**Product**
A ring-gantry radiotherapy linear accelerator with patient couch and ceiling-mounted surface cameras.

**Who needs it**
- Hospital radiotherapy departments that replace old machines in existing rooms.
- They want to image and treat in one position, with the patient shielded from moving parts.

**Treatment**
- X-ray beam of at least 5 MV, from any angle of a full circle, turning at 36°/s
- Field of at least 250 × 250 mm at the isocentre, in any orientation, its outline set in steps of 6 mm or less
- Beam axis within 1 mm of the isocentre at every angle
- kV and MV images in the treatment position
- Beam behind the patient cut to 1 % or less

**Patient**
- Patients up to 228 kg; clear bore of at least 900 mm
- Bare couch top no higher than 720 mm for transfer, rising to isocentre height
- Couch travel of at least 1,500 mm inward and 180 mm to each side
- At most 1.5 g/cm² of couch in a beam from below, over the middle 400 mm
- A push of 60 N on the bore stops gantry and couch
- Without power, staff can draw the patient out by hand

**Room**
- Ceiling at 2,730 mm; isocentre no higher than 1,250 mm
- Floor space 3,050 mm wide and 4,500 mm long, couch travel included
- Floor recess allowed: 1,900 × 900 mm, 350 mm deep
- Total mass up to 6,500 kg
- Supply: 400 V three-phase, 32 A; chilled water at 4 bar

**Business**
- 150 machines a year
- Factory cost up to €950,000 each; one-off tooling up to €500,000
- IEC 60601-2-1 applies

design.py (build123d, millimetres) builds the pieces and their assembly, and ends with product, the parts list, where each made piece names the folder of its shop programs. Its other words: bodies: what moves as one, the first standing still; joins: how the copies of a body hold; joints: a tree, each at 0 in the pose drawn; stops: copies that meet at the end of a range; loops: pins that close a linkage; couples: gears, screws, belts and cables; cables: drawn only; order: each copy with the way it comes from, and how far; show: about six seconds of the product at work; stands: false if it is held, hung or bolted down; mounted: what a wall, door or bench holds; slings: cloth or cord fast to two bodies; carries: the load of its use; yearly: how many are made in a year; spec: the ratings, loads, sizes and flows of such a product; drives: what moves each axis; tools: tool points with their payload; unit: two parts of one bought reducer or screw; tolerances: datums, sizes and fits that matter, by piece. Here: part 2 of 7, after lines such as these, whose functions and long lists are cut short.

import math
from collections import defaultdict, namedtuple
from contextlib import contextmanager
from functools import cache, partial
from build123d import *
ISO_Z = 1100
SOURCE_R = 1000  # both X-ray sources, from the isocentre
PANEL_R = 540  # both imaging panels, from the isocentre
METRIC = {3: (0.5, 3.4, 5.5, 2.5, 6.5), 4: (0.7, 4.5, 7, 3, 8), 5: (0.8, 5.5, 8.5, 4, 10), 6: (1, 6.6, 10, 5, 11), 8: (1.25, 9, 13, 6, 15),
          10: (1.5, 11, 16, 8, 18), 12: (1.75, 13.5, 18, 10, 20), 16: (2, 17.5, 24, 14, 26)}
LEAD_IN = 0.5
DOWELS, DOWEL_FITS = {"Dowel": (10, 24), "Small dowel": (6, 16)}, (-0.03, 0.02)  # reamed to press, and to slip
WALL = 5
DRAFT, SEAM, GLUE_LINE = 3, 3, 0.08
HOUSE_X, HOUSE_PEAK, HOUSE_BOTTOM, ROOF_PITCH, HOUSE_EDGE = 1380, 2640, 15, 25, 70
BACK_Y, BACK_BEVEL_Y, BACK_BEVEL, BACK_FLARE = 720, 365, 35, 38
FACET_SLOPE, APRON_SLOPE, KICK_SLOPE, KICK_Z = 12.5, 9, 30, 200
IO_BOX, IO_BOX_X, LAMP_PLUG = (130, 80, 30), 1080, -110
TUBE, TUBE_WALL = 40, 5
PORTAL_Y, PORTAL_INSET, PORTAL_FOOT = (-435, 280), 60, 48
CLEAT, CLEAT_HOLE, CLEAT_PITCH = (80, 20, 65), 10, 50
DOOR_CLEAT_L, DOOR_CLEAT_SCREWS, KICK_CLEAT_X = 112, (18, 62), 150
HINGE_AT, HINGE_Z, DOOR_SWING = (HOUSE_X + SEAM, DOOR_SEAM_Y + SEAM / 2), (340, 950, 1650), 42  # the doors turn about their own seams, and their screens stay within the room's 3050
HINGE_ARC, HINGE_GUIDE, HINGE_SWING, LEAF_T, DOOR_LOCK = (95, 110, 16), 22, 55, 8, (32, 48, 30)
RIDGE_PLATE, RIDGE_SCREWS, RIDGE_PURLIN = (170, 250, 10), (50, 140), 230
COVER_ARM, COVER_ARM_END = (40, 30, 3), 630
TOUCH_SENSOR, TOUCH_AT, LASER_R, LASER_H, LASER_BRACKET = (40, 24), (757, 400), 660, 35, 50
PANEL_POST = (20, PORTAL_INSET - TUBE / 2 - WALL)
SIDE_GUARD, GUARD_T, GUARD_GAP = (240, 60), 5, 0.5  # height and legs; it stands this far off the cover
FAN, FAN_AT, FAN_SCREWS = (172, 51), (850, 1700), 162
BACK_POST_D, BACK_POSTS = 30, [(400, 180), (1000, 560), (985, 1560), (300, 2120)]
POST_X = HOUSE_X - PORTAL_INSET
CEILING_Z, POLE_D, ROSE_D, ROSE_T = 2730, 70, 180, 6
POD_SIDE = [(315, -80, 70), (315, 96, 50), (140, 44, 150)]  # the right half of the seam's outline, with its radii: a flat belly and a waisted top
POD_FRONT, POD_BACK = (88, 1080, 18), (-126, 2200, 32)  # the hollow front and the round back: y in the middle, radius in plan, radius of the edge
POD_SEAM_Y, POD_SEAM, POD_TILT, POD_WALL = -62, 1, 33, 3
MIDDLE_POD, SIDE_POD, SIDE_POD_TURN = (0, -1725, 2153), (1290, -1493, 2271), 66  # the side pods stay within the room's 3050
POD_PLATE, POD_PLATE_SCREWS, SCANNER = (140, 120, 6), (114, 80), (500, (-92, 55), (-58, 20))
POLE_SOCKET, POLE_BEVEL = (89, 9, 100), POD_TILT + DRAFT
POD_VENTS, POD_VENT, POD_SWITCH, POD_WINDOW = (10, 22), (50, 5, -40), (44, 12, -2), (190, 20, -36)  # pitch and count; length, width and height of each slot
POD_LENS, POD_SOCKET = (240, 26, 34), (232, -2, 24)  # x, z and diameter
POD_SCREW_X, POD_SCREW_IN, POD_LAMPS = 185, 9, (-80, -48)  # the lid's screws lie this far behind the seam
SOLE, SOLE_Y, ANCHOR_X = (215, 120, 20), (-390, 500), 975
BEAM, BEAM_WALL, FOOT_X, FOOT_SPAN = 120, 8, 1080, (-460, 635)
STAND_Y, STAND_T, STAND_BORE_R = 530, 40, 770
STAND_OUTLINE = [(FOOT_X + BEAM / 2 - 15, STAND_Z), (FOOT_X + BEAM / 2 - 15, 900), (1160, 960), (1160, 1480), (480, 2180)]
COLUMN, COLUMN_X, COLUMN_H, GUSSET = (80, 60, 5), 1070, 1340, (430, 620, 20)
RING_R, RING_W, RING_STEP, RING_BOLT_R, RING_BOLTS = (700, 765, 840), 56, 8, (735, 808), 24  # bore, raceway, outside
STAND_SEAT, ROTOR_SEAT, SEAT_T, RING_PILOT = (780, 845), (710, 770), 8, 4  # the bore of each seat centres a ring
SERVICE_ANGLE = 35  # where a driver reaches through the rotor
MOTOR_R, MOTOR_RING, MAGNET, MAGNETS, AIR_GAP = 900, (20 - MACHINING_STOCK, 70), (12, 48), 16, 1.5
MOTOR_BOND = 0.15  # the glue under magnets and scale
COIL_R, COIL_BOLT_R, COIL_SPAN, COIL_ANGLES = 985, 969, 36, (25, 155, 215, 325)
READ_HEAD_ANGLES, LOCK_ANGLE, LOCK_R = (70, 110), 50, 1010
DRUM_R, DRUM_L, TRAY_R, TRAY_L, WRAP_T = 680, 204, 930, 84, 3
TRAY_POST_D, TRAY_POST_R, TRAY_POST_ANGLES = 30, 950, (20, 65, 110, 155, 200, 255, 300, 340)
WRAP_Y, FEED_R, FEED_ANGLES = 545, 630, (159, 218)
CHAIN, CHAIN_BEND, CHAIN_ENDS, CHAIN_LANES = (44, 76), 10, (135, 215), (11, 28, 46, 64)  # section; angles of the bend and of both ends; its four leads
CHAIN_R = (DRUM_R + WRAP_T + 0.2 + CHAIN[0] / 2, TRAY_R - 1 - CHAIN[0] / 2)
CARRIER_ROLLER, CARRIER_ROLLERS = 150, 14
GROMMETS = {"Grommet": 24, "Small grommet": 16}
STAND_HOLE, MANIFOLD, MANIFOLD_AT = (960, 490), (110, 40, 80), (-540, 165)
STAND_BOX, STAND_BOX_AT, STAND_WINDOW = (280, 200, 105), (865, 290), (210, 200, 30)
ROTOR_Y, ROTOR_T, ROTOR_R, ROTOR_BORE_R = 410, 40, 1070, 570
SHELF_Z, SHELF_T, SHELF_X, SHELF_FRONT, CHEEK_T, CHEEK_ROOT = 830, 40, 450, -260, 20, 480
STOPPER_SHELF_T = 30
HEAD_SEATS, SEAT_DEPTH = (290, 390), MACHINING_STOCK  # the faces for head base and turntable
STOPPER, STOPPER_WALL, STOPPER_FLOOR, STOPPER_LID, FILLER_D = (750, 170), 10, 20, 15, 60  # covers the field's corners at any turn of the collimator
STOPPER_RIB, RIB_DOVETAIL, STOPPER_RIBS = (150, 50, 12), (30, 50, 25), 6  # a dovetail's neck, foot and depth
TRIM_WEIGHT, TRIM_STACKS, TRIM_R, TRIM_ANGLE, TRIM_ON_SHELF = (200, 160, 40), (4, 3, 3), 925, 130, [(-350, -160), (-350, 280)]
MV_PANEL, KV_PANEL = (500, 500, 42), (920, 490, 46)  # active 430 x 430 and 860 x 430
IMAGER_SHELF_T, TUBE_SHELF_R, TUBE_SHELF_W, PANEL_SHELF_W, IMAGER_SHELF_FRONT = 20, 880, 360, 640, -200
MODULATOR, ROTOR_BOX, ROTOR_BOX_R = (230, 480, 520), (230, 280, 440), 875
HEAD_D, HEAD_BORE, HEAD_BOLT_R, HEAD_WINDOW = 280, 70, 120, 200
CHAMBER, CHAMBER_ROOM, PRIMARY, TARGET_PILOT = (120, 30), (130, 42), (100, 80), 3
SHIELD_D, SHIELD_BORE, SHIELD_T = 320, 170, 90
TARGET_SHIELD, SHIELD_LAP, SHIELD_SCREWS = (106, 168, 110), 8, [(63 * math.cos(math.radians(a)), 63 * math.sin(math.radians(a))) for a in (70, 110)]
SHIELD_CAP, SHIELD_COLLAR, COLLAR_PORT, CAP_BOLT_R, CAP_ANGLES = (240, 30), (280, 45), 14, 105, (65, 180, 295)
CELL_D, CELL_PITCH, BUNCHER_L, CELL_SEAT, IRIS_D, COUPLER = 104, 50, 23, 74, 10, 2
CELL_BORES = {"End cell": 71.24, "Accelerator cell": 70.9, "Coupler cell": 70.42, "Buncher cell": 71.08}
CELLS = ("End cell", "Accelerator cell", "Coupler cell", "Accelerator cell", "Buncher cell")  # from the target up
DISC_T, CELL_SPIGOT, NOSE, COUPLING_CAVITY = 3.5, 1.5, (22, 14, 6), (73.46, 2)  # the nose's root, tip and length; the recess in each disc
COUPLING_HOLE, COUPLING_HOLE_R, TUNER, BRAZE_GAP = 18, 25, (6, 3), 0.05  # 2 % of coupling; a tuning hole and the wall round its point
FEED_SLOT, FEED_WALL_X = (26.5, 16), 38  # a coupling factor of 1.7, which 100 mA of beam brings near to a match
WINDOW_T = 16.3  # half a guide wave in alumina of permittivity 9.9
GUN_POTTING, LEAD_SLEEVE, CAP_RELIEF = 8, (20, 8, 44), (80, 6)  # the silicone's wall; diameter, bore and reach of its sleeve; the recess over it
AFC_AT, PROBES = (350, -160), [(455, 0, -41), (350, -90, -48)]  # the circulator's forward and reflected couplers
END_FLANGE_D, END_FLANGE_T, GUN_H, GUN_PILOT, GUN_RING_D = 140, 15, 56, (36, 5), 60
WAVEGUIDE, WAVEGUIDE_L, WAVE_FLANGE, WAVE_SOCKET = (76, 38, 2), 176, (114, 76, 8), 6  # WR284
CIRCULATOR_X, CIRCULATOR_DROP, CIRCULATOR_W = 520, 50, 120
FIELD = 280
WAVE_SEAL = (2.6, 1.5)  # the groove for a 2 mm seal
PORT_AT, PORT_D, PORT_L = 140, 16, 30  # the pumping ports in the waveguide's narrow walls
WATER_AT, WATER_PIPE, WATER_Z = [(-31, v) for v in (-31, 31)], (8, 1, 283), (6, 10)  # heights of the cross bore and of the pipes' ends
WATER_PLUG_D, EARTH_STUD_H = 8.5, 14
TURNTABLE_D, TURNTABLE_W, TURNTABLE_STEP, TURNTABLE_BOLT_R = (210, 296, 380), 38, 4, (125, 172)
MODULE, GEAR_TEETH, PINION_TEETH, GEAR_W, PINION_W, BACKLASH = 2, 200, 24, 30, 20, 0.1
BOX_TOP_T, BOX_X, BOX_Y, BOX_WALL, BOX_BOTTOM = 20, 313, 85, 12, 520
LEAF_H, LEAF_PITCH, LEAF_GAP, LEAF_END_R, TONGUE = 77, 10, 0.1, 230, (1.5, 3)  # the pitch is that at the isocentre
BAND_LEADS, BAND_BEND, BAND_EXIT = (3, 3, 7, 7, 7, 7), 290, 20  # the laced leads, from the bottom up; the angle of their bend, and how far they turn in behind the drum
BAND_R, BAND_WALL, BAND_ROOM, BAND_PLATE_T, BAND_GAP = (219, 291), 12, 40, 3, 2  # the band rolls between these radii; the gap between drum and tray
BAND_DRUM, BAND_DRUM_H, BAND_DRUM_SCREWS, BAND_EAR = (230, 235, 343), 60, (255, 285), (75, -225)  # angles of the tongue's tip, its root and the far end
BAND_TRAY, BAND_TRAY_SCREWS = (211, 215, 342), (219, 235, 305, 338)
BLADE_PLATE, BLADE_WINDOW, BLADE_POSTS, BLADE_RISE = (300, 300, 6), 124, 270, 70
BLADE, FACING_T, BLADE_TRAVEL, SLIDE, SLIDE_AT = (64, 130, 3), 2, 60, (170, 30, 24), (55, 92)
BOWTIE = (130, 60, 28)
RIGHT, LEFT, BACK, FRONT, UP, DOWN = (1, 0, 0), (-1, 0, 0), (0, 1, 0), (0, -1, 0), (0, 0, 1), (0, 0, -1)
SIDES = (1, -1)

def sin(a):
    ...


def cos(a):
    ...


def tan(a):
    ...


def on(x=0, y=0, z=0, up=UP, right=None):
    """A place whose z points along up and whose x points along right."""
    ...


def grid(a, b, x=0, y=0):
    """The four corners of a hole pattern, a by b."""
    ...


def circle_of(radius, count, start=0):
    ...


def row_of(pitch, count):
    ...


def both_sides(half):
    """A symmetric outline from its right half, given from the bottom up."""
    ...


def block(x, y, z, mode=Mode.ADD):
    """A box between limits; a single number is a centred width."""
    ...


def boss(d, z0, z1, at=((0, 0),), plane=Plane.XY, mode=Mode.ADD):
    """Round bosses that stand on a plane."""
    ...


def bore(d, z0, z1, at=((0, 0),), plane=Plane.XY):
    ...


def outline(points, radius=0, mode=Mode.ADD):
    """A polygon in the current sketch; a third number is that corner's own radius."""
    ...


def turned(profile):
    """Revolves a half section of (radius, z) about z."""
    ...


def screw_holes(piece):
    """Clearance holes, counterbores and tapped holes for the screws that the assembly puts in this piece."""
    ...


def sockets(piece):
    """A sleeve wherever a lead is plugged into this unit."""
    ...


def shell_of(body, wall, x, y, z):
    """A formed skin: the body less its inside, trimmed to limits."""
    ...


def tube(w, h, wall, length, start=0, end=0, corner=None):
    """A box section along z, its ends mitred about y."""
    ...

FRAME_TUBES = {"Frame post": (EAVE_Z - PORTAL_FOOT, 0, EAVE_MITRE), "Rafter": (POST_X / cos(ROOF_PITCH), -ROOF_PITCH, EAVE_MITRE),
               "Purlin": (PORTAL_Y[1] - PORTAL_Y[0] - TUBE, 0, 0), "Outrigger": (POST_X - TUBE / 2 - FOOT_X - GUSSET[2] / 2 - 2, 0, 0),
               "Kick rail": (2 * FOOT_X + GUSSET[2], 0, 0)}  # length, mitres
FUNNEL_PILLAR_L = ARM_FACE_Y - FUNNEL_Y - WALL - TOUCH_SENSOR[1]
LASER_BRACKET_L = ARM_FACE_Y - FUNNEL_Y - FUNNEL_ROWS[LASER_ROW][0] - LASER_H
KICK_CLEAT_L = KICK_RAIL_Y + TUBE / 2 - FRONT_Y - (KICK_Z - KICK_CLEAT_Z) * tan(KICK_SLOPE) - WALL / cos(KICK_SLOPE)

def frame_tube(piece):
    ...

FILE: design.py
def make_purlin():
    return frame_tube("Purlin")


def make_outrigger():
    return frame_tube("Outrigger")


def make_kick_rail():
    return frame_tube("Kick rail")


def make_cover_arm():
    """Reaches in behind a door, and carries funnel or laser."""
    with BuildPart() as arm:
        tube(*COVER_ARM, POST_X - TUBE / 2 - COVER_ARM_END)
        screw_holes("Cover arm")
    return arm.part


def make_ridge_plate():
    """Bolts the frame's halves together, each of which passes a door of 800 by 1400."""
    half, depth, thickness = RIDGE_PLATE
    with BuildPart() as plate:
        with BuildSketch():
            outline(both_sides([(30, -depth), (half, -110), (half, 18 - half * tan(ROOF_PITCH)), (0, 18)]), 8)
        extrude(amount=thickness)
        screw_holes("Ridge plate")
    return plate.part


def channel(half, leg, thickness, y):
    """A folded channel along y, the top of its back on z = 0."""
    with BuildSketch(Plane.XZ.offset(-y[0])) as section:
        for inset, mode in ((0, Mode.ADD), (thickness, Mode.SUBTRACT)):
            outline([(s * (half - inset), *p) for s in SIDES for p in ((-leg,), (-inset, 2.5 * thickness - inset))[::s]], mode=mode)
    extrude(section.sketch, y[0] - y[1])


def make_side_guard():
    """Backs a side cover where the shield cap passes closest; a push of 250 N bends it 3 mm and leaves the cap 16."""
    with BuildPart() as guard:
        channel(FRAME_TUBES["Purlin"][0] / 2, SIDE_GUARD[1], GUARD_T, row_of(SIDE_GUARD[0], 2))
    return guard.part


def make_funnel_pillar():
    return welded_post("Funnel pillar", 20, FUNNEL_PILLAR_L)


def make_laser_bracket():
    return flat_plate("Laser bracket", LASER_BRACKET, LASER_BRACKET, LASER_BRACKET_L)


HINGE_FOOT, HINGE_FACE = HINGE_AT[0] - POST_X + TUBE / 2, PORTAL_Y[0] - TUBE / 2 - HINGE_AT[1] + LEAF_T


def hinge_arc(start, end, play=0, mode=Mode.ADD):
    """The hinge's axis is z; x points into the housing and y to its back."""
    inside, outside, height = HINGE_ARC
    arc_block(inside - play, outside + play, -height / 2 - play, height / 2 + play, end - start, start, mode)


def make_hinge_block():
    with BuildPart() as guide:
        block((HINGE_FOOT, HINGE_FOOT + 40), (HINGE_FACE, 60), 44)
        split(bisect_by=Plane((0, 0, 0), z_dir=(-sin(HINGE_GUIDE), cos(HINGE_GUIDE), 0)), keep=Keep.BOTTOM)
        hinge_arc(-10, 40, 0.1, Mode.SUBTRACT)
        screw_holes("Hinge block")
    return guide.part


def make_hinge_leaf():
    """Its curved tongue slides in the block, up to the lug at its end."""
    end = HINGE_GUIDE + HINGE_SWING
    with BuildPart() as leaf_:
        block((HINGE_FOOT + 3, HINGE_FOOT + 37), (HINGE_FACE - LEAF_T, HINGE_FACE), CLEAT[0])
        hinge_arc(-2, end)
        arc_block(*HINGE_ARC[:2], -14, 14, 5, end)
        screw_holes("Hinge leaf")
    return leaf_.part


def make_door_stop():
    """Welded behind a frame post, beside the hinge's tongue; the lug at the tongue's end meets it before the hinge runs out."""
    inside, outside, height = HINGE_ARC
    near, far = PORTAL_Y[0] + TUBE / 2 - HINGE_AT[1], inside * sin(HINGE_GUIDE + HINGE_SWING - DOOR_SWING)
    start, end = HINGE_FOOT - TUBE + 1, outside + 2
    with BuildPart() as stop:
        with BuildSketch(Plane.XY.offset(height / 2 + 2)):
            outline([(start, near), (HINGE_FOOT - 5, near), (end, end * tan(HINGE_GUIDE) + 2), (end, far), (start, far)])
        extrude(amount=12)
    return stop.part


def make_door_lock():
    return small_unit("Door lock", *DOOR_LOCK)


def make_lock_plate():
    return flat_plate("Lock plate", CLEAT[0], DOOR_LOCK[2], LEAF_T, 3)


def make_post_cap():
    with BuildPart() as cap:
        with BuildSketch():
            RectangleRounded(TUBE, TUBE, 1.5 * TUBE_WALL)
        extrude(amount=12)
        screw_holes("Post cap")
    return cap.part


def make_levelling_foot():
    with BuildPart() as foot:
        turned([(0, 0), (25, 0), (25, 9), (10, 16), (5, 16), (5, 70), (0, 70)])
    return foot.part


def cleat(piece, bevel, length=CLEAT[2]):
    """A block that is bonded to a cover by its end, and takes the screws that hold it."""
    with BuildPart() as bar:
        block(CLEAT[1], CLEAT[0], (0, length + CLEAT[1]))
        split(bisect_by=Plane((0, 0, length), z_dir=(-tan(bevel), 0, 1)), keep=Keep.BOTTOM)
        screw_holes(piece)
    return bar.part


def make_door_cleat():
    return cleat("Door cleat", DRAFT, DOOR_CLEAT_L)


def make_kick_cleat():
    return cleat("Kick cleat", KICK_SLOPE, KICK_CLEAT_L)


def pillar(piece, d, length):
    with BuildPart() as bar:
        boss(d, 0, length)
        chamfer(bar.edges().filter_by(GeomType.CIRCLE), LEAD_IN)
        screw_holes(piece)
    return bar.part


def welded_post(piece, d, length):
    with BuildPart() as post:
        boss(d, 0, length)
        screw_holes(piece)
    return post.part


BACK_ROOM = BACK_Y - WALL - STAND_Y - STAND_T
BACK_POST_L, FAN_POST_L = BACK_ROOM - TOUCH_SENSOR[1], BACK_ROOM - FAN[1] - SEAM


def make_back_post():
    return welded_post("Back post", BACK_POST_D, BACK_POST_L)


def make_panel_post():
    return welded_post("Panel post", *PANEL_POST)


def make_fan_post():
    return welded_post("Fan post", BACK_POST_D, FAN_POST_L)


def make_fan():
    with BuildPart() as fan:
        boss(FAN[0], 0, FAN[1])
        bore(146, 0, FAN[1])
        for z in (0, FAN[1] - 2):
            for d in range(130, 70, -16):
                boss(d, z, z + 2)
                bore(d - 4, z, z + 2)
            block(150, 4, (z, z + 2))
            block(4, 150, (z, z + 2))
        boss(66, 0, FAN[1])
        screw_holes("Fan")
    return fan.part


# ---------------------------------------------------------------- ceiling cameras
POD_SEAT = on(0, 0, POD_SIDE[-1][1] + POD_SEAM_Y * tan(DRAFT), (0, sin(DRAFT), cos(DRAFT)))  # in the waist, where the pole stands


def on_pod(face, x, z):
    """A place on the pod's front or back, its z pointing out."""
    y, radius, _ = face
    return Pos(0, y + radius) * Rot(0, 0, math.degrees(math.asin(x / radius))) * on(0, -radius, z, BACK if face is POD_FRONT else FRONT)


POD_EYES = [on_pod(POD_FRONT, s * POD_LENS[0], POD_LENS[1]) for s in SIDES]
POD_POSTS = [on(s * POD_SCREW_X, POD_SEAM_Y - POD_SCREW_IN, POD_SIDE[0][1] + POD_SCREW_IN * tan(DRAFT), (0, -sin(DRAFT), -cos(DRAFT))) for s in SIDES]
POD_PORT = on_pod(POD_BACK, *POD_SOCKET[:2])  # service socket


@cache
def pod_body(inset, half):
    """The shell (half = 1) or the lid behind it (-1), running on past the seam."""
    (y, radius, edge), past = POD_FRONT if half > 0 else POD_BACK, 20
    with BuildPart() as body:
        with BuildSketch(Plane((0, POD_SEAM_Y - half * past, 0), x_dir=(-half, 0, 0), z_dir=(0, half, 0))):
            outline([(s * x, z, r) for s in SIDES for x, z, r in POD_SIDE[::s]])
            offset(amount=past * tan(DRAFT) - inset / cos(DRAFT))
        extrude(amount=260, taper=DRAFT)
        boss(2 * (radius + half * inset), -200, 200, [(0, y + radius)], mode=Mode.SUBTRACT if half > 0 else Mode.INTERSECT)
        fillet(body.faces().sort_by(Axis((0, 0, 0), (0, half, 0)))[-1].edges(), edge - inset)
    return body.part


def make_pod_lid():
    """The back, with grille, switch, lamps and service socket."""
    with BuildPart() as lid:
        shell_of(lambda inset: pod_body(inset, -1), POD_WALL, 1000, (2 * POD_BACK[0], POD_SEAM_Y - POD_SEAM / 2), 400)
        with BuildSketch(Plane.XZ):
            with Locations(*((x, POD_VENT[2]) for x in row_of(*POD_VENTS))):
                SlotOverall(*POD_VENT[:2], rotation=90)
            with Locations((0, POD_SWITCH[2])):
                SlotOverall(*POD_SWITCH[:2])
        extrude(amount=-2 * POD_BACK[0], mode=Mode.SUBTRACT)
        bore(6, 0, -2 * POD_BACK[0], [(x, POD_SWITCH[2]) for x in POD_LAMPS], Plane.XZ)
        bore(POD_SOCKET[2], -2 * POD_WALL, 1, plane=Plane(POD_PORT))
        screw_holes("Pod lid")
    return lid.part


def make_pod_shell():
    """A camera looks out of each horn, and the projector through the window between them."""
    with BuildPart() as shell:
        shell_of(lambda inset: pod_body(inset, 1), POD_WALL, 1000, (POD_SEAM_Y + POD_SEAM / 2, 2 * POD_FRONT[0]), 400)
        with BuildSketch(Plane.XZ):
            with Locations((0, POD_WINDOW[2])):
                SlotOverall(*POD_WINDOW[:2])
        extrude(amount=-2 * POD_FRONT[0], mode=Mode.SUBTRACT)
        for eye in POD_EYES:
            bore(POD_LENS[2], -2 * POD_WALL, 1, plane=Plane(eye))
        bore(20, -POD_WALL, 0, plane=Plane(POD_SEAT))
        screw_holes("Pod shell")
    return shell.part


def make_surface_camera():
    with BuildPart() as camera:
        block(*SCANNER)
        with Locations(POD_SEAT):
            block(POD_PLATE[0], POD_PLATE[1] - 15, (-30, -POD_WALL))
        block(POD_WINDOW[0] + 10, (0, POD_FRONT[0] - POD_WALL - 2), (POD_WINDOW[2] - 14, POD_WINDOW[2] + 14))  # projector
        block((POD_LAMPS[0] - 10, POD_SWITCH[0] / 2 + 4), (POD_BACK[0] + POD_WALL + 3, 0), (POD_SWITCH[2] - 8, POD_SWITCH[2] + 8))  # switch and lamps
        for eye in POD_EYES:
            boss(POD_LENS[2] + 2, -90, -POD_WALL - 2, plane=Plane(eye))
        boss(POD_SOCKET[2] + 6, -50, -POD_WALL - 2, plane=Plane(POD_PORT))
        for post in POD_POSTS:
            boss(14, -40, -POD_WALL, plane=Plane(post))
        screw_holes("Surface camera")
    return camera.part


def make_pod_plate():
    with BuildPart() as plate:
        with BuildSketch():
            RectangleRounded(*POD_PLATE[:2], 15)
            Circle(15, mode=Mode.SUBTRACT)
        extrude(amount=POD_PLATE[2])
        screw_holes("Pod plate")
    return plate.part


def pole_length(pod):
    return CEILING_Z - ROSE_T - pod[2] - POD_SEAT.position.Z * cos(POD_TILT) - POD_PLATE[2] * cos(POLE_BEVEL)


def drop_tube(d, wall, length):
    """Its lower end stands on the tilted pod."""
    with BuildPart() as drop:
        boss(d, -d, length)
        bore(d - 2 * wall, -d, length)
        split(bisect_by=Plane((0, 0, 0), z_dir=(0, tan(POLE_BEVEL), 1)), keep=Keep.TOP)
    return drop.part


def make_pole_socket():
    return drop_tube(*POLE_SOCKET)


def make_long_pole():
    return drop_tube(POLE_D, 3, pole_length(MIDDLE_POD))


def make_short_pole():
    return drop_tube(POLE_D, 3, pole_length(SIDE_POD))


def make_ceiling_plate():
    with BuildPart() as rose:
        boss(ROSE_D, 0, ROSE_T)
        bore(30, 0, ROSE_T)
        bore(11, 0, ROSE_T, circle_of(ROSE_D / 2 - 22, 4, 45))
    return rose.part


# ---------------------------------------------------------------- stand and gantry drive
def make_sole_plate():
    with BuildPart() as sole:
        with BuildSketch():
            with Locations((SOLE[0] / 2 - 40, 0)):
                RectangleRounded(*SOLE[:2], 8)
            Circle(11, mode=Mode.SUBTRACT)  # M20 floor anchor
        extrude(amount=SOLE[2])
    return sole.part


def stand_tube(piece, w, h, wall, length):
    with BuildPart() as beam:
        tube(w, h, wall, length)
        screw_holes(piece)
    return beam.part


def make_foot_beam():
    return stand_tube("Foot beam", BEAM, BEAM, BEAM_WALL, FOOT_SPAN[1] - FOOT_SPAN[0])


def make_cross_beam():
    with BuildPart() as beam:
        tube(100, *COLUMN[1:], 2 * FOOT_X - BEAM)
        bore(8, COLUMN[1] / 2 - COLUMN[2], COLUMN[1] / 2, [(0, 150)], Plane.XZ)  # vent for welding
    return beam.part


def make_column():
    return stand_tube("Column", *COLUMN, COLUMN_H)


def make_stand_plate():
    with BuildPart() as plate:
        with BuildSketch():
            outline(both_sides([(x, z - ISO_Z) for x, z in STAND_OUTLINE]))
            Circle(STAND_BORE_R, mode=Mode.SUBTRACT)
            with Locations(*((s * STAND_HOLE[0], STAND_HOLE[1] - ISO_Z) for s in SIDES)):
                Circle(35, mode=Mode.SUBTRACT)  # leads to the front
            with Locations(*((s * STAND_BOX_AT[0], STAND_BOX_AT[1] - ISO_Z) for s in SIDES)):
                RectangleRounded(*STAND_WINDOW, mode=Mode.SUBTRACT)  # lightens the corners, which foot beam and cross beam carry
        extrude(amount=STAND_T)
        screw_holes("Stand plate")
    return plate.part


def make_gusset():
    with BuildPart() as gusset:
        with BuildSketch():
            outline([(0, 0), (GUSSET[0], 0), (GUSSET[0], 20), (20, GUSSET[1]), (0, GUSSET[1])])
            with Locations((70, 330)):
                Circle(30, mode=Mode.SUBTRACT)
        extrude(amount=GUSSET[2])
    return gusset.part


def hoop(piece, radius, thickness, width):
    with BuildPart() as ring:
        with BuildSketch():
            Circle(radius + thickness)
            Circle(radius, mode=Mode.SUBTRACT)
        extrude(amount=width)
        screw_holes(piece)
    return ring.part


def make_cable_tray():
    return hoop("Cable tray", TRAY_R, WRAP_T, TRAY_L)


def make_cable_drum():
    return hoop("Cable drum", DRUM_R, WRAP_T, DRUM_L)

def make_tray_post():
    return welded_post("Tray post", TRAY_POST_D, TRAY_L)


def make_tray_wall():
    """Closes the chain's way at the back."""
    with BuildPart() as wall:
        with BuildSketch():
            Circle(TRAY_POST_R + TRAY_POST_D / 2)
            Circle(DRUM_R + 2 * WRAP_T, mode=Mode.SUBTRACT)
        extrude(amount=WRAP_T)
        screw_holes("Tray wall")
    return wall.part


def make_stand_seat():
    """Its face and bore are finished in one holding, after the stand is welded and stress-relieved; the bolt holes follow."""
    return hoop("Stand seat", STAND_SEAT[0], STAND_SEAT[1] - STAND_SEAT[0], SEAT_T)


def make_rotor_seat():
    """Its face and bore are finished in one holding with the motor ring, after the rotor is welded and stress-relieved."""
    return hoop("Rotor seat", ROTOR_SEAT[0], ROTOR_SEAT[1] - ROTOR_SEAT[0], SEAT_T)


def make_motor_ring():
    """Its outside is finished on the welded rotor, true to the bearing's seat within 0.05."""
    return hoop("Motor ring", MOTOR_R - MOTOR_RING[0], *MOTOR_RING)


def make_encoder_tape():
    return hoop("Encoder tape", MOTOR_R + MOTOR_BOND, 1.4, 12)


def bearing_ring(piece, radii, width, step_, inner, pilot=0):
    """The inner ring stands proud by step_; pilot is the radius of a spigot."""
    race, middle, vee = radii[1] + (-0.04 if inner else 0.04), (width + step_) / 2, width / 6
    low, edge = (step_, radii[0]) if inner else (0, radii[2])
    with BuildPart() as ring:
        turned([(edge, low), (race, low), (race, middle - vee), (race + vee, middle), (race, middle + vee), (race, low + width), (edge, low + width)])
        if pilot:
            face, rise, bore_ = (low + width, RING_PILOT, edge) if inner else (0, -RING_PILOT, race)
            turned([(bore_, face), (pilot - 0.04, face), (pilot - 0.04, face + 0.75 * rise), (pilot - 1, face + rise), (bore_, face + rise)])
        screw_holes(piece)
    return ring.part


def make_main_bearing_outer():
    return bearing_ring("Main bearing outer", RING_R, RING_W, RING_STEP, False, STAND_SEAT[0])


def make_main_bearing_inner():
    return bearing_ring("Main bearing inner", RING_R, RING_W, RING_STEP, True, ROTOR_SEAT[0])


def arc_block(r0, r1, z0, z1, span, start=None, mode=Mode.ADD):
    """A part of a ring; unless start is given, it lies evenly about the x axis."""
    with BuildSketch(Plane.XZ.rotated((0, 0, -span / 2 if start is None else start))) as section:
        outline([(r0, z0), (r1, z0), (r1, z1), (r0, z1)])
    revolve(section.sketch, Axis.Z, span, mode=mode)


def chain_run(k, gap):
    """One run of the wind-up chain, from its end on the x axis back to the bend."""
    back, half = CHAIN_BEND - CHAIN_ENDS[k], CHAIN[0] / 2
    with BuildSketch(Plane.XZ.rotated((0, 0, back))) as section:
        outline([(CHAIN_R[k] + s * half, z) for s in SIDES for z in (-CHAIN[1], -gap)[::s]])
    revolve(section.sketch, Axis.Z, -back)
    return section.sketch


def make_chain_inner_run():
    with BuildPart() as run:
        chain_run(0, 2)
        screw_holes("Chain inner run")
    return run.part


def make_chain_outer_run():
    """With the bend, down to the inner run."""
    with BuildPart() as run:
        revolve(chain_run(1, 0), Axis((*circle_of(sum(CHAIN_R) / 2, 1, CHAIN_BEND - CHAIN_ENDS[1])[0], 0), DOWN), 170)
        bore(2 * CHAIN_R[0] + CHAIN[0] + 2, -CHAIN[1], 0)
        screw_holes("Chain outer run")
    return run.part


def make_chain_carrier():
    """A hoop of rollers between the two runs, which the bend pushes round; it holds the outer run against the tray and the inner on the drum."""
    radius, pitch = CHAIN_R[1] - (CHAIN[0] + CARRIER_ROLLER) / 2 - 0.5, 360 / (CARRIER_ROLLERS + 1)
    bend = CHAIN_BEND - CHAIN_ENDS[1] - 3
    rollers = circle_of(radius, CARRIER_ROLLERS + 1, bend)[1:]
    with BuildPart() as carrier:
        arc_block(radius - 20, radius + 20, -4.5, 0, 360 - 2 * pitch, bend + pitch)
        boss(CARRIER_ROLLER, -CHAIN[1], -4, rollers)
        bore(CARRIER_ROLLER - 12, -CHAIN[1], -8, rollers)
    return carrier.part


def grommet(d):
    """Lines a hole in tray or drum; its flange lies on z = 0."""
    with BuildPart() as bush:
        turned([(d / 2 - 1.5, -2 * WRAP_T), (d / 2, -2 * WRAP_T), (d / 2, 0), (d / 2 + 2.5, 0), (d / 2 + 2.5, 2), (d / 2 - 1.5, 2)])
    return bush.part


def make_grommet():
    return grommet(GROMMETS["Grommet"])


def make_small_grommet():
    return grommet(GROMMETS["Small grommet"])


def make_water_manifold():
    return small_unit("Water manifold", *MANIFOLD)


def make_magnet_segment():
    with BuildPart() as segment:
        arc_block(MOTOR_R + MOTOR_BOND, MOTOR_R + MAGNET[0], 0, MAGNET[1], 360 / MAGNETS - 0.2)
    return segment.part


COIL_H = STAND_Y - ROTOR_Y - ROTOR_T - 6


def make_coil_unit():
    with BuildPart() as coil:
        arc_block(MOTOR_R + MAGNET[0] + AIR_GAP, COIL_R, 0, COIL_H, COIL_SPAN)
        sockets("Coil unit")
        screw_holes("Coil unit")
    return coil.part


def small_unit(piece, x, y, height):
    with BuildPart() as unit:
        block(x, y, (0, height))
        chamfer(unit.edges().filter_by(Axis.Z), 2)
        sockets(piece)
        screw_holes(piece)
    return unit.part


def make_read_head():
    return small_unit("Read head", 22, 56, 23)


def make_limit_switch():
    return small_unit("Limit switch", 30, 60, 56)


def make_earth_stud():
    with BuildPart() as stud:
        boss(6, -10, 0)
        boss(12, 0, EARTH_STUD_H)
    return stud.part


def make_lock_bolt():
    with BuildPart() as lock:
        block(44, 100, (0, 14))
        boss(44, 0, 50)
        boss(24, -40, 57)
        boss(28, -70, -40)
        screw_holes("Lock bolt")
    return lock.part


def make_gantry_brake():
    """It floats on guide pins, and its pads stand 2 mm off the rotor's rim while it is energised."""
    near = STAND_Y - ROTOR_Y - ROTOR_T
    with BuildPart() as calliper:
        block((5, 75), 190, (0, 25))
        block((5, 75), 120, (0, near + ROTOR_T + 35))
        block((-32, 5), 120, (near - 45, near - 2))
        block((-32, 5), 120, (near + ROTOR_T + 2, near + ROTOR_T + 35))
        sockets("Gantry brake")
        screw_holes("Gantry brake")
    return calliper.part


def cabinet(piece, w, h, depth):
    """A bought case on a mounting flange, with louvres in its lid."""
    with BuildPart() as case:
        block(w, h, (0, depth))
        fillet(case.edges().filter_by(Axis.Z), 4)
        block(w, h + 50, (0, 5))
        with BuildSketch(Plane.XY.offset(depth)):
            with GridLocations(0, h / 8, 1, 6):
                SlotOverall(0.7 * w, 8)
        extrude(amount=-3, mode=Mode.SUBTRACT)
        sockets(piece)
        screw_holes(piece)
    return case.part


def make_power_unit():
    return cabinet("Power unit", *STAND_BOX)


def make_gantry_controller():
    return cabinet("Gantry controller", *STAND_BOX)


# ---------------------------------------------------------------- rotor
def make_rotor_plate():
    with BuildPart() as plate:
        with BuildSketch():
            Circle(ROTOR_R)
            Circle(ROTOR_BORE_R, mode=Mode.SUBTRACT)
            with Locations(*((FEED_R * cos(a), FEED_R * sin(a)) for a in FEED_ANGLES)):
                Circle(32, mode=Mode.SUBTRACT)  # leads from the wind-up
            with Locations(*(circle_of(radius, 1, SERVICE_ANGLE)[0] for radius in (RING_BOLT_R[1], COIL_BOLT_R))):
                Circle(16, mode=Mode.SUBTRACT)  # turned in front of them, these pass the screws of bearing and coil units
        extrude(amount=ROTOR_T)
        bore(24.5, 0, ROTOR_T, circle_of(LOCK_R, 1, LOCK_ANGLE))
        screw_holes("Rotor plate")
    return plate.part


PINION_Y = MODULE * (GEAR_TEETH + PINION_TEETH) / 2


def make_head_shelf():
    """Both seats and their dowel holes are machined on the welded rotor, square to its bearing seat and over its axis."""
    with BuildPart() as shelf:
        with BuildSketch():
            outline(both_sides([(SHELF_X, SHELF_FRONT), (SHELF_X, ROTOR_Y)]))
            Circle(HEAD_WINDOW / 2, mode=Mode.SUBTRACT)
            with Locations((-90, PINION_Y)):
                RectangleRounded(290, 72, 15, mode=Mode.SUBTRACT)  # for the gearmotor
            with Locations((-270, 0)):
                Circle(30, mode=Mode.SUBTRACT)  # for the collimator's leads
        extrude(amount=SHELF_T)
        block(HEAD_SEATS[0], HEAD_SEATS[0], (SHELF_T - SEAT_DEPTH, SHELF_T), Mode.SUBTRACT)
        block(HEAD_SEATS[1], HEAD_SEATS[1], (0, SEAT_DEPTH), Mode.SUBTRACT)
        screw_holes("Head shelf")
    return shelf.part


def flat_plate(piece, x, y, thickness, corner=0, window=None):
    """A rectangular plate, with a window at its origin."""
    with BuildPart() as plate:
        block(x, y, (0, thickness))
        if corner:
            fillet(plate.edges().filter_by(Axis.Z), corner)
        if window:
            with BuildSketch():
                RectangleRounded(*window)
            extrude(amount=thickness, mode=Mode.SUBTRACT)
        screw_holes(piece)
    return plate.part


def make_stopper_shelf():
    return flat_plate("Stopper shelf", 2 * SHELF_X, (SHELF_FRONT, ROTOR_Y), STOPPER_SHELF_T)


def cheek(piece):
    with BuildPart() as plate:
        with BuildSketch():
            outline([(SHELF_FRONT, 0), (SHELF_FRONT, -70), (ROTOR_Y - 80, CHEEK_ROOT - SHELF_Z), (ROTOR_Y, CHEEK_ROOT - SHELF_Z), (ROTOR_Y, 0)])
        extrude(amount=CHEEK_T)
        screw_holes(piece)
    return plate.part


def make_cheek():
    return cheek("Cheek")


def make_magnetron_cheek():
    return cheek("Magnetron cheek")


def make_tube_shelf():
    return flat_plate("Tube shelf", TUBE_SHELF_W, (IMAGER_SHELF_FRONT, ROTOR_Y), IMAGER_SHELF_T, window=(90, 56, 10))


def make_panel_shelf():
    return flat_plate("Panel shelf", PANEL_SHELF_W, (IMAGER_SHELF_FRONT, ROTOR_Y), IMAGER_SHELF_T, window=(420, 220, 40))


def make_imager_rib():
    with BuildPart() as rib:
        with BuildSketch():
            outline([(0, 0), (520, 0), (520, 15), (0, 90)])
        extrude(amount=12)
    return rib.part


FEED_Z = SOURCE_R + END_FLANGE_T + (COUPLER + 0.5) * CELL_PITCH - DISC_T  # the waveguide's axis
HEAD_Z0 = SHELF_Z + SHELF_T


def make_circulator_bracket():
    return flat_plate("Circulator bracket", 160, (0, FEED_Z + 40 - HEAD_Z0), 12)


STOPPER_R, LEAD_H = STOPPER[0] / 2 - 2 * STOPPER_WALL, STOPPER[1] - STOPPER_FLOOR - STOPPER_LID


def stopper_disc(piece, thickness, filler=0):
    with BuildPart() as disc:
        boss(STOPPER[0], 0, thickness)
        if filler:
            bore(filler, 0, thickness, [(0, STOPPER_R - filler)])
        screw_holes(piece)
    return disc.part


def make_stopper_floor():
    return stopper_disc("Stopper floor", STOPPER_FLOOR)


def make_stopper_wall():
    return hoop("Stopper wall", STOPPER_R, STOPPER_WALL, LEAD_H)


def make_stopper_lid():
    return stopper_disc("Stopper lid", STOPPER_LID, FILLER_D)


RIB_PLACES = [Rot(0, 0, 15 + 360 * k / STOPPER_RIBS) * on(STOPPER_R - 20 - STOPPER_RIB[0] / 2, STOPPER_RIB[2] / 2, STOPPER_RIB[1] / 2, FRONT) for k in range(STOPPER_RIBS)]


def make_stopper_rib():
    """The lead shrinks along these spokes and stays centred on them; it fills their two dovetails, which hold it down on the floor."""
    (length, height, thickness), (neck, foot, depth) = STOPPER_RIB, RIB_DOVETAIL
    with BuildPart() as rib:
        with BuildSketch():
            Rectangle(length, height)
            for x in row_of(length / 2, 2):
                outline([(x + s * width / 2, height / 2 - v, r) for s in SIDES for width, v, r in ((neck, 0, 0), (foot, depth, 3))[::s]], mode=Mode.SUBTRACT)
        extrude(amount=thickness)
    return rib.part


def make_beam_stopper():
    """Lead, poured into the welded, tinned and preheated case through the lid while plugs keep the threads clear."""
    rib = make_stopper_rib()
    with BuildPart() as lead_:
        boss(2 * STOPPER_R, 0, LEAD_H)
        boss(FILLER_D, 0, LEAD_H + STOPPER_LID - 2, [(0, STOPPER_R - FILLER_D)])
        with Locations(*RIB_PLACES):
            add(rib, mode=Mode.SUBTRACT)
    return lead_.part


def make_stopper_washer():
    """ISO 7089 M16."""
    with BuildPart() as washer:
        boss(30, 0, 3)
        bore(17, 0, 3)
    return washer.part


def make_trim_weight():
    return flat_plate("Trim weight", *TRIM_WEIGHT, 15)


MV_RISE = SHELF_Z - STOPPER[1] - PANEL_R - MV_PANEL[2]


def make_panel_pillar():
    return pillar("Panel pillar", 30, MV_RISE)


def detector(piece, size, active):
    with BuildPart() as panel:
        block(*size[:2], (0, size[2]))
        fillet(panel.edges().filter_by(Axis.Z), 10)
        block(*active, (size[2] - 1, size[2]), Mode.SUBTRACT)
        block(size[0] / 2, (0, size[1] / 2 + 50), (0, size[2] - 10))
        sockets(piece)
        screw_holes(piece)
    return panel.part


def make_mv_panel():
    return detector("MV panel", MV_PANEL, (430, 430))


def make_kv_panel():
    return detector("KV panel", KV_PANEL, (860, 430))


def make_modulator():
    return cabinet("Modulator", *MODULATOR)


def make_kv_generator():
    return cabinet("KV generator", *ROTOR_BOX)


def make_rotor_controller():
    return cabinet("Rotor controller", *ROTOR_BOX)


def make_cooling_unit():
    """Pump, plate heat exchanger and tank on a manifold."""
    with BuildPart() as unit:
        add(cabinet("Cooling unit", *ROTOR_BOX[:2], 80))
        boss(120, 70, 360, [(45, 70)])
        boss(110, 70, ROTOR_BOX[2], [(45, -70)])
        block((-105, -25), 240, (70, 400))
    return unit.part


TUBE_FOOT = SOURCE_R - TUBE_SHELF_R - IMAGER_SHELF_T


def make_kv_tube():
    """The focus lies at the origin; the beam leaves along z."""
    with BuildPart() as housing:
        boss(170, -230, 230, plane=Plane.XZ)
        fillet(housing.edges().filter_by(GeomType.CIRCLE), 15)
        block(130, 160, (0, TUBE_FOOT))
        bore(60, TUBE_FOOT - 20, TUBE_FOOT)
        boss(50, 0, 125, [(v, 0) for v in (-160, 160)], Plane.YZ)
        screw_holes("KV tube")
    return housing.part


def make_bowtie_filter():
    """Thin in the middle of the fan and thick at its edges."""
    with BuildPart() as wedge:
        with BuildSketch():
            Rectangle(BOWTIE[0], BOWTIE[2], align=(Align.CENTER, Align.MIN))
            with Locations((0, 48)):
                Circle(45, mode=Mode.SUBTRACT)
        extrude(amount=BOWTIE[1])
        screw_holes("Bowtie filter")
    return wedge.part


def make_blade_pillar():
    return pillar("Blade pillar", 24, BLADE_RISE)


def make_blade_plate():
    return flat_plate("Blade plate", *BLADE_PLATE, 10, (BLADE_WINDOW, BLADE_WINDOW, 5))


def make_blade_slide():
    """A guide channel, with its stepper motor at the outer end."""
    with BuildPart() as slide:
        block(*SLIDE[:2], (0, 18))
        block((SLIDE[0] / 2 - 30, SLIDE[0] / 2), SLIDE[1], (0, SLIDE[2] - 2))
        run = (BLADE[0] / 2 - 16 - SLIDE_AT[0], BLADE[0] / 2 + 16 + BLADE_TRAVEL - SLIDE_AT[0])
        block(run, 20.1, (8, 14.1), Mode.SUBTRACT)
        block(run, 12.1, (8, 18), Mode.SUBTRACT)
        screw_holes("Blade slide")
    return slide.part


def make_blade_table():
    with BuildPart() as table:
        block(32, 20, (8.05, 14.05))
        block(32, 12, (10, 20))
        block(32, 26, (18.1, SLIDE[2]))
        screw_holes("Blade table")
    return table.part


def make_kv_blade():
    return flat_plate("KV blade", (0, BLADE[0]), (-BLADE[1] / 2, SLIDE_AT[1] + 13), BLADE[2], 2)


def make_blade_facing():
    return flat_plate("Blade facing", (0, BLADE[0]), BLADE[1], FACING_T)


# ---------------------------------------------------------------- beam line
HEAD_H = SOURCE_R - HEAD_Z0 + SEAT_DEPTH
CELL_L = CELL_PITCH - 2 * DISC_T
ANODE_Z = END_FLANGE_T + (len(CELLS) - 1) * CELL_PITCH + BUNCHER_L


def make_head_base():
    """Holds the monitor chamber; one bore centres the primary collimator and the target."""
    with BuildPart() as base:
        seat, floor, c = PRIMARY[0] / 2, HEAD_H - PRIMARY[1] - TARGET_PILOT, 2 * LEAD_IN
        turned([(CHAMBER_ROOM[0] / 2, 0), (HEAD_D / 2, 0), (HEAD_D / 2, HEAD_H), (seat + c, HEAD_H), (seat, HEAD_H - c), (seat, floor),
                (HEAD_BORE / 2, floor), (HEAD_BORE / 2, CHAMBER_ROOM[1]), (CHAMBER_ROOM[0] / 2, CHAMBER_ROOM[1])])
        bore(12, 0, -HEAD_D / 2, [(0, 25)], Plane.YZ)  # for the chamber's lead
        screw_holes("Head base")
    return base.part


def make_primary_collimator():
    """Its cone just passes the corners of the field."""
    r, h, c = PRIMARY[0] / 2 - 0.02, PRIMARY[1] - 0.2, 2 * LEAD_IN
    wide, narrow = (round(1.2 + math.sqrt(2) * FIELD / 2 * (TARGET_PILOT + depth) / SOURCE_R, 1) for depth in (PRIMARY[1], 0))
    with BuildPart() as cone:
        turned([(wide, 0), (r - c, 0), (r, c), (r, h - c), (r - c, h), (narrow, h)])
    return cone.part


def make_monitor_chamber():
    with BuildPart() as chamber:
        boss(CHAMBER[0], 0, CHAMBER[1])
        bore(64, CHAMBER[1] - 5, CHAMBER[1])
        screw_holes("Monitor chamber")
    return chamber.part


def dowel_pin(piece):
    """ISO 2338."""
    with BuildPart() as pin:
        boss(DOWELS[piece][0], 0, DOWELS[piece][1])
        chamfer(pin.edges().filter_by(GeomType.CIRCLE), LEAD_IN)
    return pin.part


def make_dowel():
    return dowel_pin("Dowel")


def make_small_dowel():
    return dowel_pin("Small dowel")


SPIGOT_R, CELL_SEAT_DEPTH = CELL_SEAT / 2 - BRAZE_GAP, CELL_SPIGOT + BRAZE_GAP


def cell_end(z, nose=NOSE[2]):
    """The half section of a face at z that closes a cell: spigot, floor and nose cone, from the outside to the beam hole."""
    floor = z + CELL_SPIGOT
    cone = [(NOSE[0] / 2, floor), (NOSE[1] / 2, floor + nose)] if nose else []
    return [(SPIGOT_R, z), (SPIGOT_R, floor - LEAD_IN), (SPIGOT_R - LEAD_IN, floor), *cone, (IRIS_D / 2, floor + nose)]


def make_target_flange():
    """Its pilot enters the head base. Water passes beside the target, through a plugged cross bore between the two pipes."""
    pilot = PRIMARY[0] / 2 - 0.02
    with BuildPart() as flange:
        turned([(8, -TARGET_PILOT), (pilot - LEAD_IN, -TARGET_PILOT), (pilot, LEAD_IN - TARGET_PILOT), (pilot, 0), (END_FLANGE_D / 2, 0), (END_FLANGE_D / 2, END_FLANGE_T),
                *cell_end(END_FLANGE_T), (IRIS_D / 2, 2), (8, 2)])
        bore(WATER_PIPE[0] + 0.1, WATER_Z[0], END_FLANGE_T, WATER_AT)
        bore(WATER_PLUG_D + 0.1, -END_FLANGE_D, WATER_AT[1][1] + 5, [(WATER_AT[0][0], WATER_Z[0])], Plane.XZ)
        screw_holes("Target flange")
    return flange.part


def make_water_plug():
    with BuildPart() as plug:
        boss(WATER_PLUG_D, 0, 10)
    return plug.part


def make_water_pipe():
    with BuildPart() as pipe:
        boss(WATER_PIPE[0], 0, WATER_PIPE[2])
        bore(WATER_PIPE[0] - 2 * WATER_PIPE[1], 0, WATER_PIPE[2])
    return pipe.part


def make_hose_elbow():
    with BuildPart() as elbow:
        boss(15, -12, 14)
        boss(12, 0, 24, [(0, 7)], Plane.YZ)
        bore(WATER_PIPE[0], -12, 0)
    return elbow.part


def make_target():
    with BuildPart() as disc:
        boss(15.9, 0, 2)
    return disc.part


def cavity(piece, length):
    """The bore of a cell with a seat at each end, the ways for both water pipes, and two blind holes whose floors are dented to tune it after brazing."""
    bore(CELL_BORES[piece], 0, length)
    bore(CELL_SEAT, 0, CELL_SEAT_DEPTH)
    bore(CELL_SEAT, length - CELL_SEAT_DEPTH, length)
    bore(WATER_PIPE[0] + 0.1, 0, length, WATER_AT)
    for s in SIDES:
        bore(TUNER[0], s * (CELL_BORES[piece] / 2 + TUNER[1]), s * CELL_D, [(0, length / 2)], Plane.XZ)


def round_cell(piece, length):
    with BuildPart() as cell:
        boss(CELL_D, 0, length)
        cavity(piece, length)
    return cell.part


def make_end_cell():
    return round_cell("End cell", CELL_L)


def make_accelerator_cell():
    return round_cell("Accelerator cell", CELL_L)


def make_buncher_cell():
    return round_cell("Buncher cell", BUNCHER_L)


def make_coupling_disc():
    """Two stand back to back round a coupling cavity; turned over, the second has its holes at right angles to those of the first."""
    radius, depth = COUPLING_CAVITY[0] / 2, COUPLING_CAVITY[1]
    with BuildPart() as disc:
        turned([(radius, 0), (CELL_D / 2, 0), (CELL_D / 2, DISC_T), *cell_end(DISC_T), (IRIS_D / 2, depth), (radius, depth)])
        bore(COUPLING_HOLE, 0, DISC_T + CELL_SPIGOT, circle_of(COUPLING_HOLE_R, 2, 45))
        bore(WATER_PIPE[0] + 0.1, 0, DISC_T, WATER_AT)
    return disc.part


def make_coupler_cell():
    """The cell that the waveguide feeds. The guide's bore runs on from its socket to a thin wall with the feed slot."""
    with BuildPart() as cell:
        block(CELL_D, CELL_D, (0, CELL_L))
        cavity("Coupler cell", CELL_L)
        side = Plane.YZ.shift_origin((0, 0, CELL_L / 2))
        for grow, depth in ((0.2, WAVE_SOCKET), (-2 * WAVEGUIDE[2], CELL_D / 2 - FEED_WALL_X)):
            with BuildSketch(side.offset(CELL_D / 2)):
                RectangleRounded(WAVEGUIDE[0] + grow, WAVEGUIDE[1] + grow, 3.1)
            extrude(amount=-depth, mode=Mode.SUBTRACT)
        with BuildSketch(side):
            SlotOverall(*FEED_SLOT)
        extrude(amount=FEED_WALL_X, mode=Mode.SUBTRACT)
    return cell.part


def make_anode_plate():
    """Copper like the cells, since its face is a wall of the buncher. The gun's ring is brazed into its back, z = 0."""
    seat = GUN_RING_D / 2 + BRAZE_GAP
    with BuildPart() as plate:
        turned([(seat + LEAD_IN, 0), (CELL_D / 2, 0), (CELL_D / 2, END_FLANGE_T), *cell_end(END_FLANGE_T, 0), (IRIS_D / 2, GUN_PILOT[1]), (seat, GUN_PILOT[1]), (seat, LEAD_IN)])
        bore(WATER_PIPE[0] + 0.1, 0, END_FLANGE_T, WATER_AT)
    return plate.part


def make_gun_ring():
    """Stainless: the gun drops into it after the furnace, and is welded round"""
    seat, thickness = GUN_PILOT[0] / 2, GUN_PILOT[1]
    with BuildPart() as ring:
        turned([(seat + LEAD_IN, 0), (GUN_RING_D / 2, 0), (GUN_RING_D / 2, thickness), (seat, thickness), (seat, LEAD_IN)])
    return ring.part


def make_electron_gun():
    pilot = GUN_PILOT[0] / 2 - 0.02
    with BuildPart() as gun:
        turned([(0, 0.2 - GUN_PILOT[1]), (pilot, 0.2 - GUN_PILOT[1]), (pilot, 0), (23, 0), (23, 3), (20, 3), (20, 34), (24, 36), (20, 39), (24, 42), (20, 45), (24, 48), (16, GUN_H), (0, GUN_H)])
        bore(IRIS_D, -GUN_PILOT[1], 8)
    return gun.part


def make_gun_potting():
    """Silicone, cast void-free round the gun and its screened lead. Its conductive skin is earthed on the anode plate, so the 25 kV stand across the silicone and no air."""
    with BuildPart() as potting:
        turned([(0, 0), (24 + GUN_POTTING, 0), (24 + GUN_POTTING, GUN_H + GUN_POTTING, GUN_POTTING), (0, GUN_H + GUN_POTTING)])
        boss(LEAD_SLEEVE[0], 0, LEAD_SLEEVE[2], [(0, GUN_H - 6)], Plane.YZ)
        bore(LEAD_SLEEVE[1], 0, LEAD_SLEEVE[2], [(0, GUN_H - 6)], Plane.YZ)
        add(make_electron_gun(), mode=Mode.SUBTRACT)
        bore(IRIS_D + 2, 0, 10)
    return potting.part


def port_collar():
    """The half section of a port's end, whose collar is brazed on the waveguide's wall at z = 0."""
    return [(PORT_D / 2 - 0.05, -WAVEGUIDE[2]), (PORT_D / 2 - 0.05, 0), (13, 0), (13, 3)]


def make_pump_port():
    with BuildPart() as port:
        turned([(6, -WAVEGUIDE[2]), *port_collar(), (PORT_D / 2, 3), (PORT_D / 2, PORT_L), (6, PORT_L)])
    return port.part


def make_pinch_off_tube():
    """The finished accelerator is baked and pumped out through it; then it is pinched shut for good."""
    with BuildPart() as stub:
        turned([(5, -WAVEGUIDE[2]), *port_collar(), (6, 3), (6, 22), (1, PORT_L), (0, PORT_L), (0, PORT_L - 2), (5, 21)])
    return stub.part


def make_ion_pump():
    with BuildPart() as pump:
        boss(PORT_D, 0, 20)
        block(80, 54, (20, 90))
        bore(12, 0, 30)
    return pump.part


def make_target_shield():
    """One of two halves that close round target and first cells; they lap, so that no ray runs along the joint."""
    inside, outside, height = TARGET_SHIELD
    lap = (inside + outside) / 4
    with BuildPart() as half:
        block(outside, (0, outside), (0.5, height))
        block((inside / 2, lap), (-SHIELD_LAP, 0), (0.5, height))
        block((0, -lap - 0.2), (0, SHIELD_LAP + 0.2), (0, height), Mode.SUBTRACT)
        boss(outside, 0, height, mode=Mode.INTERSECT)
        bore(inside, 0, height)
        bore(END_FLANGE_D + 1, 0, END_FLANGE_T)
        screw_holes("Target shield")
    return half.part


SHIELD_BOLTS = circle_of(HEAD_BOLT_R, 4, 45)


def make_shield_collar():
    """Closes the shield between rings and cap. Only the two hoses and the gun's lead pass through it."""
    (d, height), floor = SHIELD_COLLAR, 3 * SHIELD_T
    with BuildPart() as collar:
        boss(d, 0, height)
        bore(SHIELD_BORE, 0, height)
        bore(METRIC[16][2] + 1, 0, height, SHIELD_BOLTS)
        bore(COLLAR_PORT, -d, d, [(WATER_AT[0][0], WATER_Z[1] + WATER_PIPE[2] + 7 - floor)], Plane.XZ)
        bore(COLLAR_PORT, 0, d, [(0, ANODE_Z + END_FLANGE_T + GUN_H - 6 - floor)], Plane.YZ)
        screw_holes("Shield collar")
    return collar.part


CAP_FIXTURE = circle_of(CAP_BOLT_R, 2, 100)  # holes that hold it on the mill


def make_shield_cap():
    with BuildPart() as cap:
        boss(SHIELD_CAP[0], 0, SHIELD_CAP[1])
        bore(CAP_RELIEF[0], 0, CAP_RELIEF[1])
        bore(METRIC[6][1], 0, SHIELD_CAP[1], CAP_FIXTURE)
        screw_holes("Shield cap")
    return cap.part


def shield_ring(piece, slot):
    with BuildPart() as ring:
        with BuildSketch():
            Circle(SHIELD_D / 2)
            Circle(SHIELD_BORE / 2, mode=Mode.SUBTRACT)
            if slot:
                Rectangle(SHIELD_D, slot, align=(Align.MIN, Align.CENTER), mode=Mode.SUBTRACT)
        extrude(amount=SHIELD_T)
        screw_holes(piece)
    return ring.part


def make_shield_ring():
    return shield_ring("Shield ring", 0)


def make_slotted_shield_ring():
    return shield_ring("Slotted shield ring", WAVEGUIDE[0] + 8)


def make_waveguide():
    with BuildPart() as guide:
        tube(*WAVEGUIDE, WAVEGUIDE_L)
        bore(PORT_D, -WAVEGUIDE[0], WAVEGUIDE[0], [(0, PORT_AT)], Plane.YZ)
    return guide.part


def guide_section(grow, z0, z1, mode=Mode.ADD):
    with BuildSketch(Plane.XY.offset(z0)) as section:
        RectangleRounded(WAVEGUIDE[0] + 2 * grow, WAVEGUIDE[1] + 2 * grow, 1.5 * WAVEGUIDE[2] + grow)
    extrude(section.sketch, z1 - z0, mode=mode)


def make_waveguide_flange():
    with BuildPart() as flange:
        add(flat_plate("Waveguide flange", *WAVE_FLANGE, 6))
        guide_section(0.1, 0, WAVE_FLANGE[2], Mode.SUBTRACT)
        guide_section(WAVE_SEAL[0], WAVE_FLANGE[2] - WAVE_SEAL[1], WAVE_FLANGE[2], Mode.SUBTRACT)
    return flange.part


def make_flexible_waveguide():
    """Its corrugations take up 3 mm of length and offset between magnetron and circulator."""
    with BuildPart() as guide:
        guide_section(0, 0, WAVEGUIDE_L)
        for z in row_of(12, 9):
            guide_section(2, WAVEGUIDE_L / 2 + z - 3, WAVEGUIDE_L / 2 + z + 3)
        for face, s in zip((0, WAVEGUIDE_L), SIDES):
            block(*WAVE_FLANGE[:2], (face, face + s * WAVE_FLANGE[2]))
            guide_section(WAVE_SEAL[0], face, face + s * WAVE_SEAL[1], Mode.SUBTRACT)
            guide_section(0, face, face + s * WAVE_SEAL[1])
        guide_section(-WAVEGUIDE[2], 0, WAVEGUIDE_L, Mode.SUBTRACT)
        screw_holes("Flexible waveguide")
    return guide.part


def make_waveguide_seal():
    """Drawn free; the flanges squeeze it by a quarter."""
    with BuildPart() as seal:
        guide_section(1.7, 0, 2)
        guide_section(0.1, 0, 2, Mode.SUBTRACT)
    return seal.part


def make_rf_window():
    """Parts the accelerator's vacuum from the gas in the waveguide; the echoes from its two faces cancel."""
    with BuildPart() as window:
        guide_section(-WAVEGUIDE[2] - BRAZE_GAP, 0, WINDOW_T)
    return window.part


WAVE_END = CELL_D / 2 - WAVE_SOCKET + WAVEGUIDE_L

def make_circulator():
    """Its origin lies on the beam, at the height of the waveguide; the water load stands out at the front. Couplers sample the waves from the magnetron and into the load."""
    with BuildPart() as unit:
        block((WAVE_END, WAVE_END + 16), *WAVE_FLANGE[:2])
        block((WAVE_END, CIRCULATOR_X + 22), WAVEGUIDE[0] + 4, WAVEGUIDE[1] + 4)
        block((270, 430), CIRCULATOR_W, 90)
        block((CIRCULATOR_X - 22, CIRCULATOR_X + 22), WAVEGUIDE[0] + 4, (-CIRCULATOR_DROP, 0))
        block((CIRCULATOR_X - WAVE_FLANGE[1] / 2, CIRCULATOR_X + WAVE_FLANGE[1] / 2), WAVE_FLANGE[0], (-CIRCULATOR_DROP, 16 - CIRCULATOR_DROP))
        boss(70, 0, 260, [(350, 0)], Plane.XZ)
        for x, y, z in PROBES:
            block((x - 15, x + 15), (y - 15, y + 15), (z, 0))
        sockets("Circulator")
        screw_holes("Circulator")
    return unit.part


def make_frequency_control():
    """Compares the phases of both samples at each pulse, and steers the magnetron's tuner after the guide as it warms."""
    return small_unit("Frequency control", *IO_BOX)


MAGNETRON_Z = FEED_Z - CIRCULATOR_DROP - WAVEGUIDE_L


def make_magnetron():
    """Its output flange lies at the origin; the anode block sits in the magnet's yoke."""
    with BuildPart() as unit:
        block(WAVE_FLANGE[1], WAVE_FLANGE[0], (-16, 0))
        boss(66, -90, 0)
        block((SHELF_X - CIRCULATOR_X, -40), 240, (-230, -90))
        for s in SIDES:
            block((-40, 70), (s * 50, s * 120), (-230, -90))
        boss(130, -50, 50, [(20, -150)], Plane.XZ)
        boss(44, 0, 170, [(0, -150)], Plane.YZ)
        sockets("Magnetron")
        screw_holes("Magnetron")
    return unit.part


# ---------------------------------------------------------------- collimator
GEAR_Z = SHELF_Z + SEAT_DEPTH - TURNTABLE_W - TURNTABLE_STEP - GEAR_W
BOX_TOP = GEAR_Z - BOX_TOP_T
BOX_H = BOX_TOP - BOX_BOTTOM
SHAFT_L = TURNTABLE_W + TURNTABLE_STEP + PINION_W
SPREAD = FIELD / 2 / SOURCE_R
LEAF_ANGLE = math.degrees(LEAF_PITCH / SOURCE_R)
BAND_H, BAND_FLOOR = sum(BAND_LEADS), SHELF_Z - BAND_PLATE_T - BAND_ROOM
BAND_Z = BAND_FLOOR + (BAND_ROOM - BAND_H) / 2
BAND_STRIPS = {"Band drum": (BAND_R[0] - BAND_WALL, BAND_DRUM, BAND_DRUM_H, BAND_Z - GEAR_Z),
               "Band wall": (BAND_R[1], BAND_TRAY, BAND_ROOM, BAND_Z - BAND_FLOOR)}  # inside radius, angles, height, and the tongue's lower edge


def make_turntable_outer():
    """One of the shelf's dowels locates it, and the other lies in a radial slot like the ring gear's."""
    with BuildPart() as ring:
        add(bearing_ring("Turntable outer", [d / 2 for d in TURNTABLE_D], TURNTABLE_W, TURNTABLE_STEP, False))
        with BuildSketch(), Locations((-TURNTABLE_BOLT_R[1], 0)):
            SlotOverall(*GEAR_SLOT[:2])
        extrude(amount=GEAR_SLOT[2], mode=Mode.SUBTRACT)
    return ring.part


def make_turntable_inner():
    return bearing_ring("Turntable inner", [d / 2 for d in TURNTABLE_D], TURNTABLE_W, TURNTABLE_STEP, True)


def gear_face(teeth):
    """Involute teeth of 20 degrees, one of them on the x axis."""
    pitch_r = MODULE * teeth / 2
    base, root, tip = pitch_r * cos(20), pitch_r - 1.25 * MODULE, pitch_r + MODULE

    def flank(r, tooth, side):
        roll = math.acos(min(base / r, 1))
        half = (math.pi * MODULE / 2 - BACKLASH) / (2 * pitch_r) + tan(20) - math.radians(20) - math.tan(roll) + roll
        a = 2 * math.pi * tooth / teeth + side * half
        return (r * math.cos(a), r * math.sin(a))

    low, edges = max(base, root), []
    for k in range(teeth):
        for side in SIDES:
            edges.append(Edge.make_three_point_arc(*(flank(r, k, side) for r in (low, pitch_r, tip))))
            if low > root:
                edges.append(Edge.make_line(flank(root, k, side), flank(low, k, side)))
        edges += [Edge.make_line(flank(tip, k, -1), flank(tip, k, 1)), Edge.make_line(flank(root, k, 1), flank(root, k + 1, -1))]
    return Face(Wire.combine(edges, 1e-6)[0])


GEAR_FIXTURE = grid(300, 150)  # holes that hold the blank on mill and hobber
GEAR_PIN_ANGLE, GEAR_SLOT = 22.5, (12, 10.06, 13)  # one of the turntable's dowels locates the gear, and the other clocks it in a radial slot
GEAR_SLOT_AT = Rot(0, 0, 180 - GEAR_PIN_ANGLE - 180 / GEAR_TEETH) * Pos(TURNTABLE_BOLT_R[0], 0, GEAR_W)
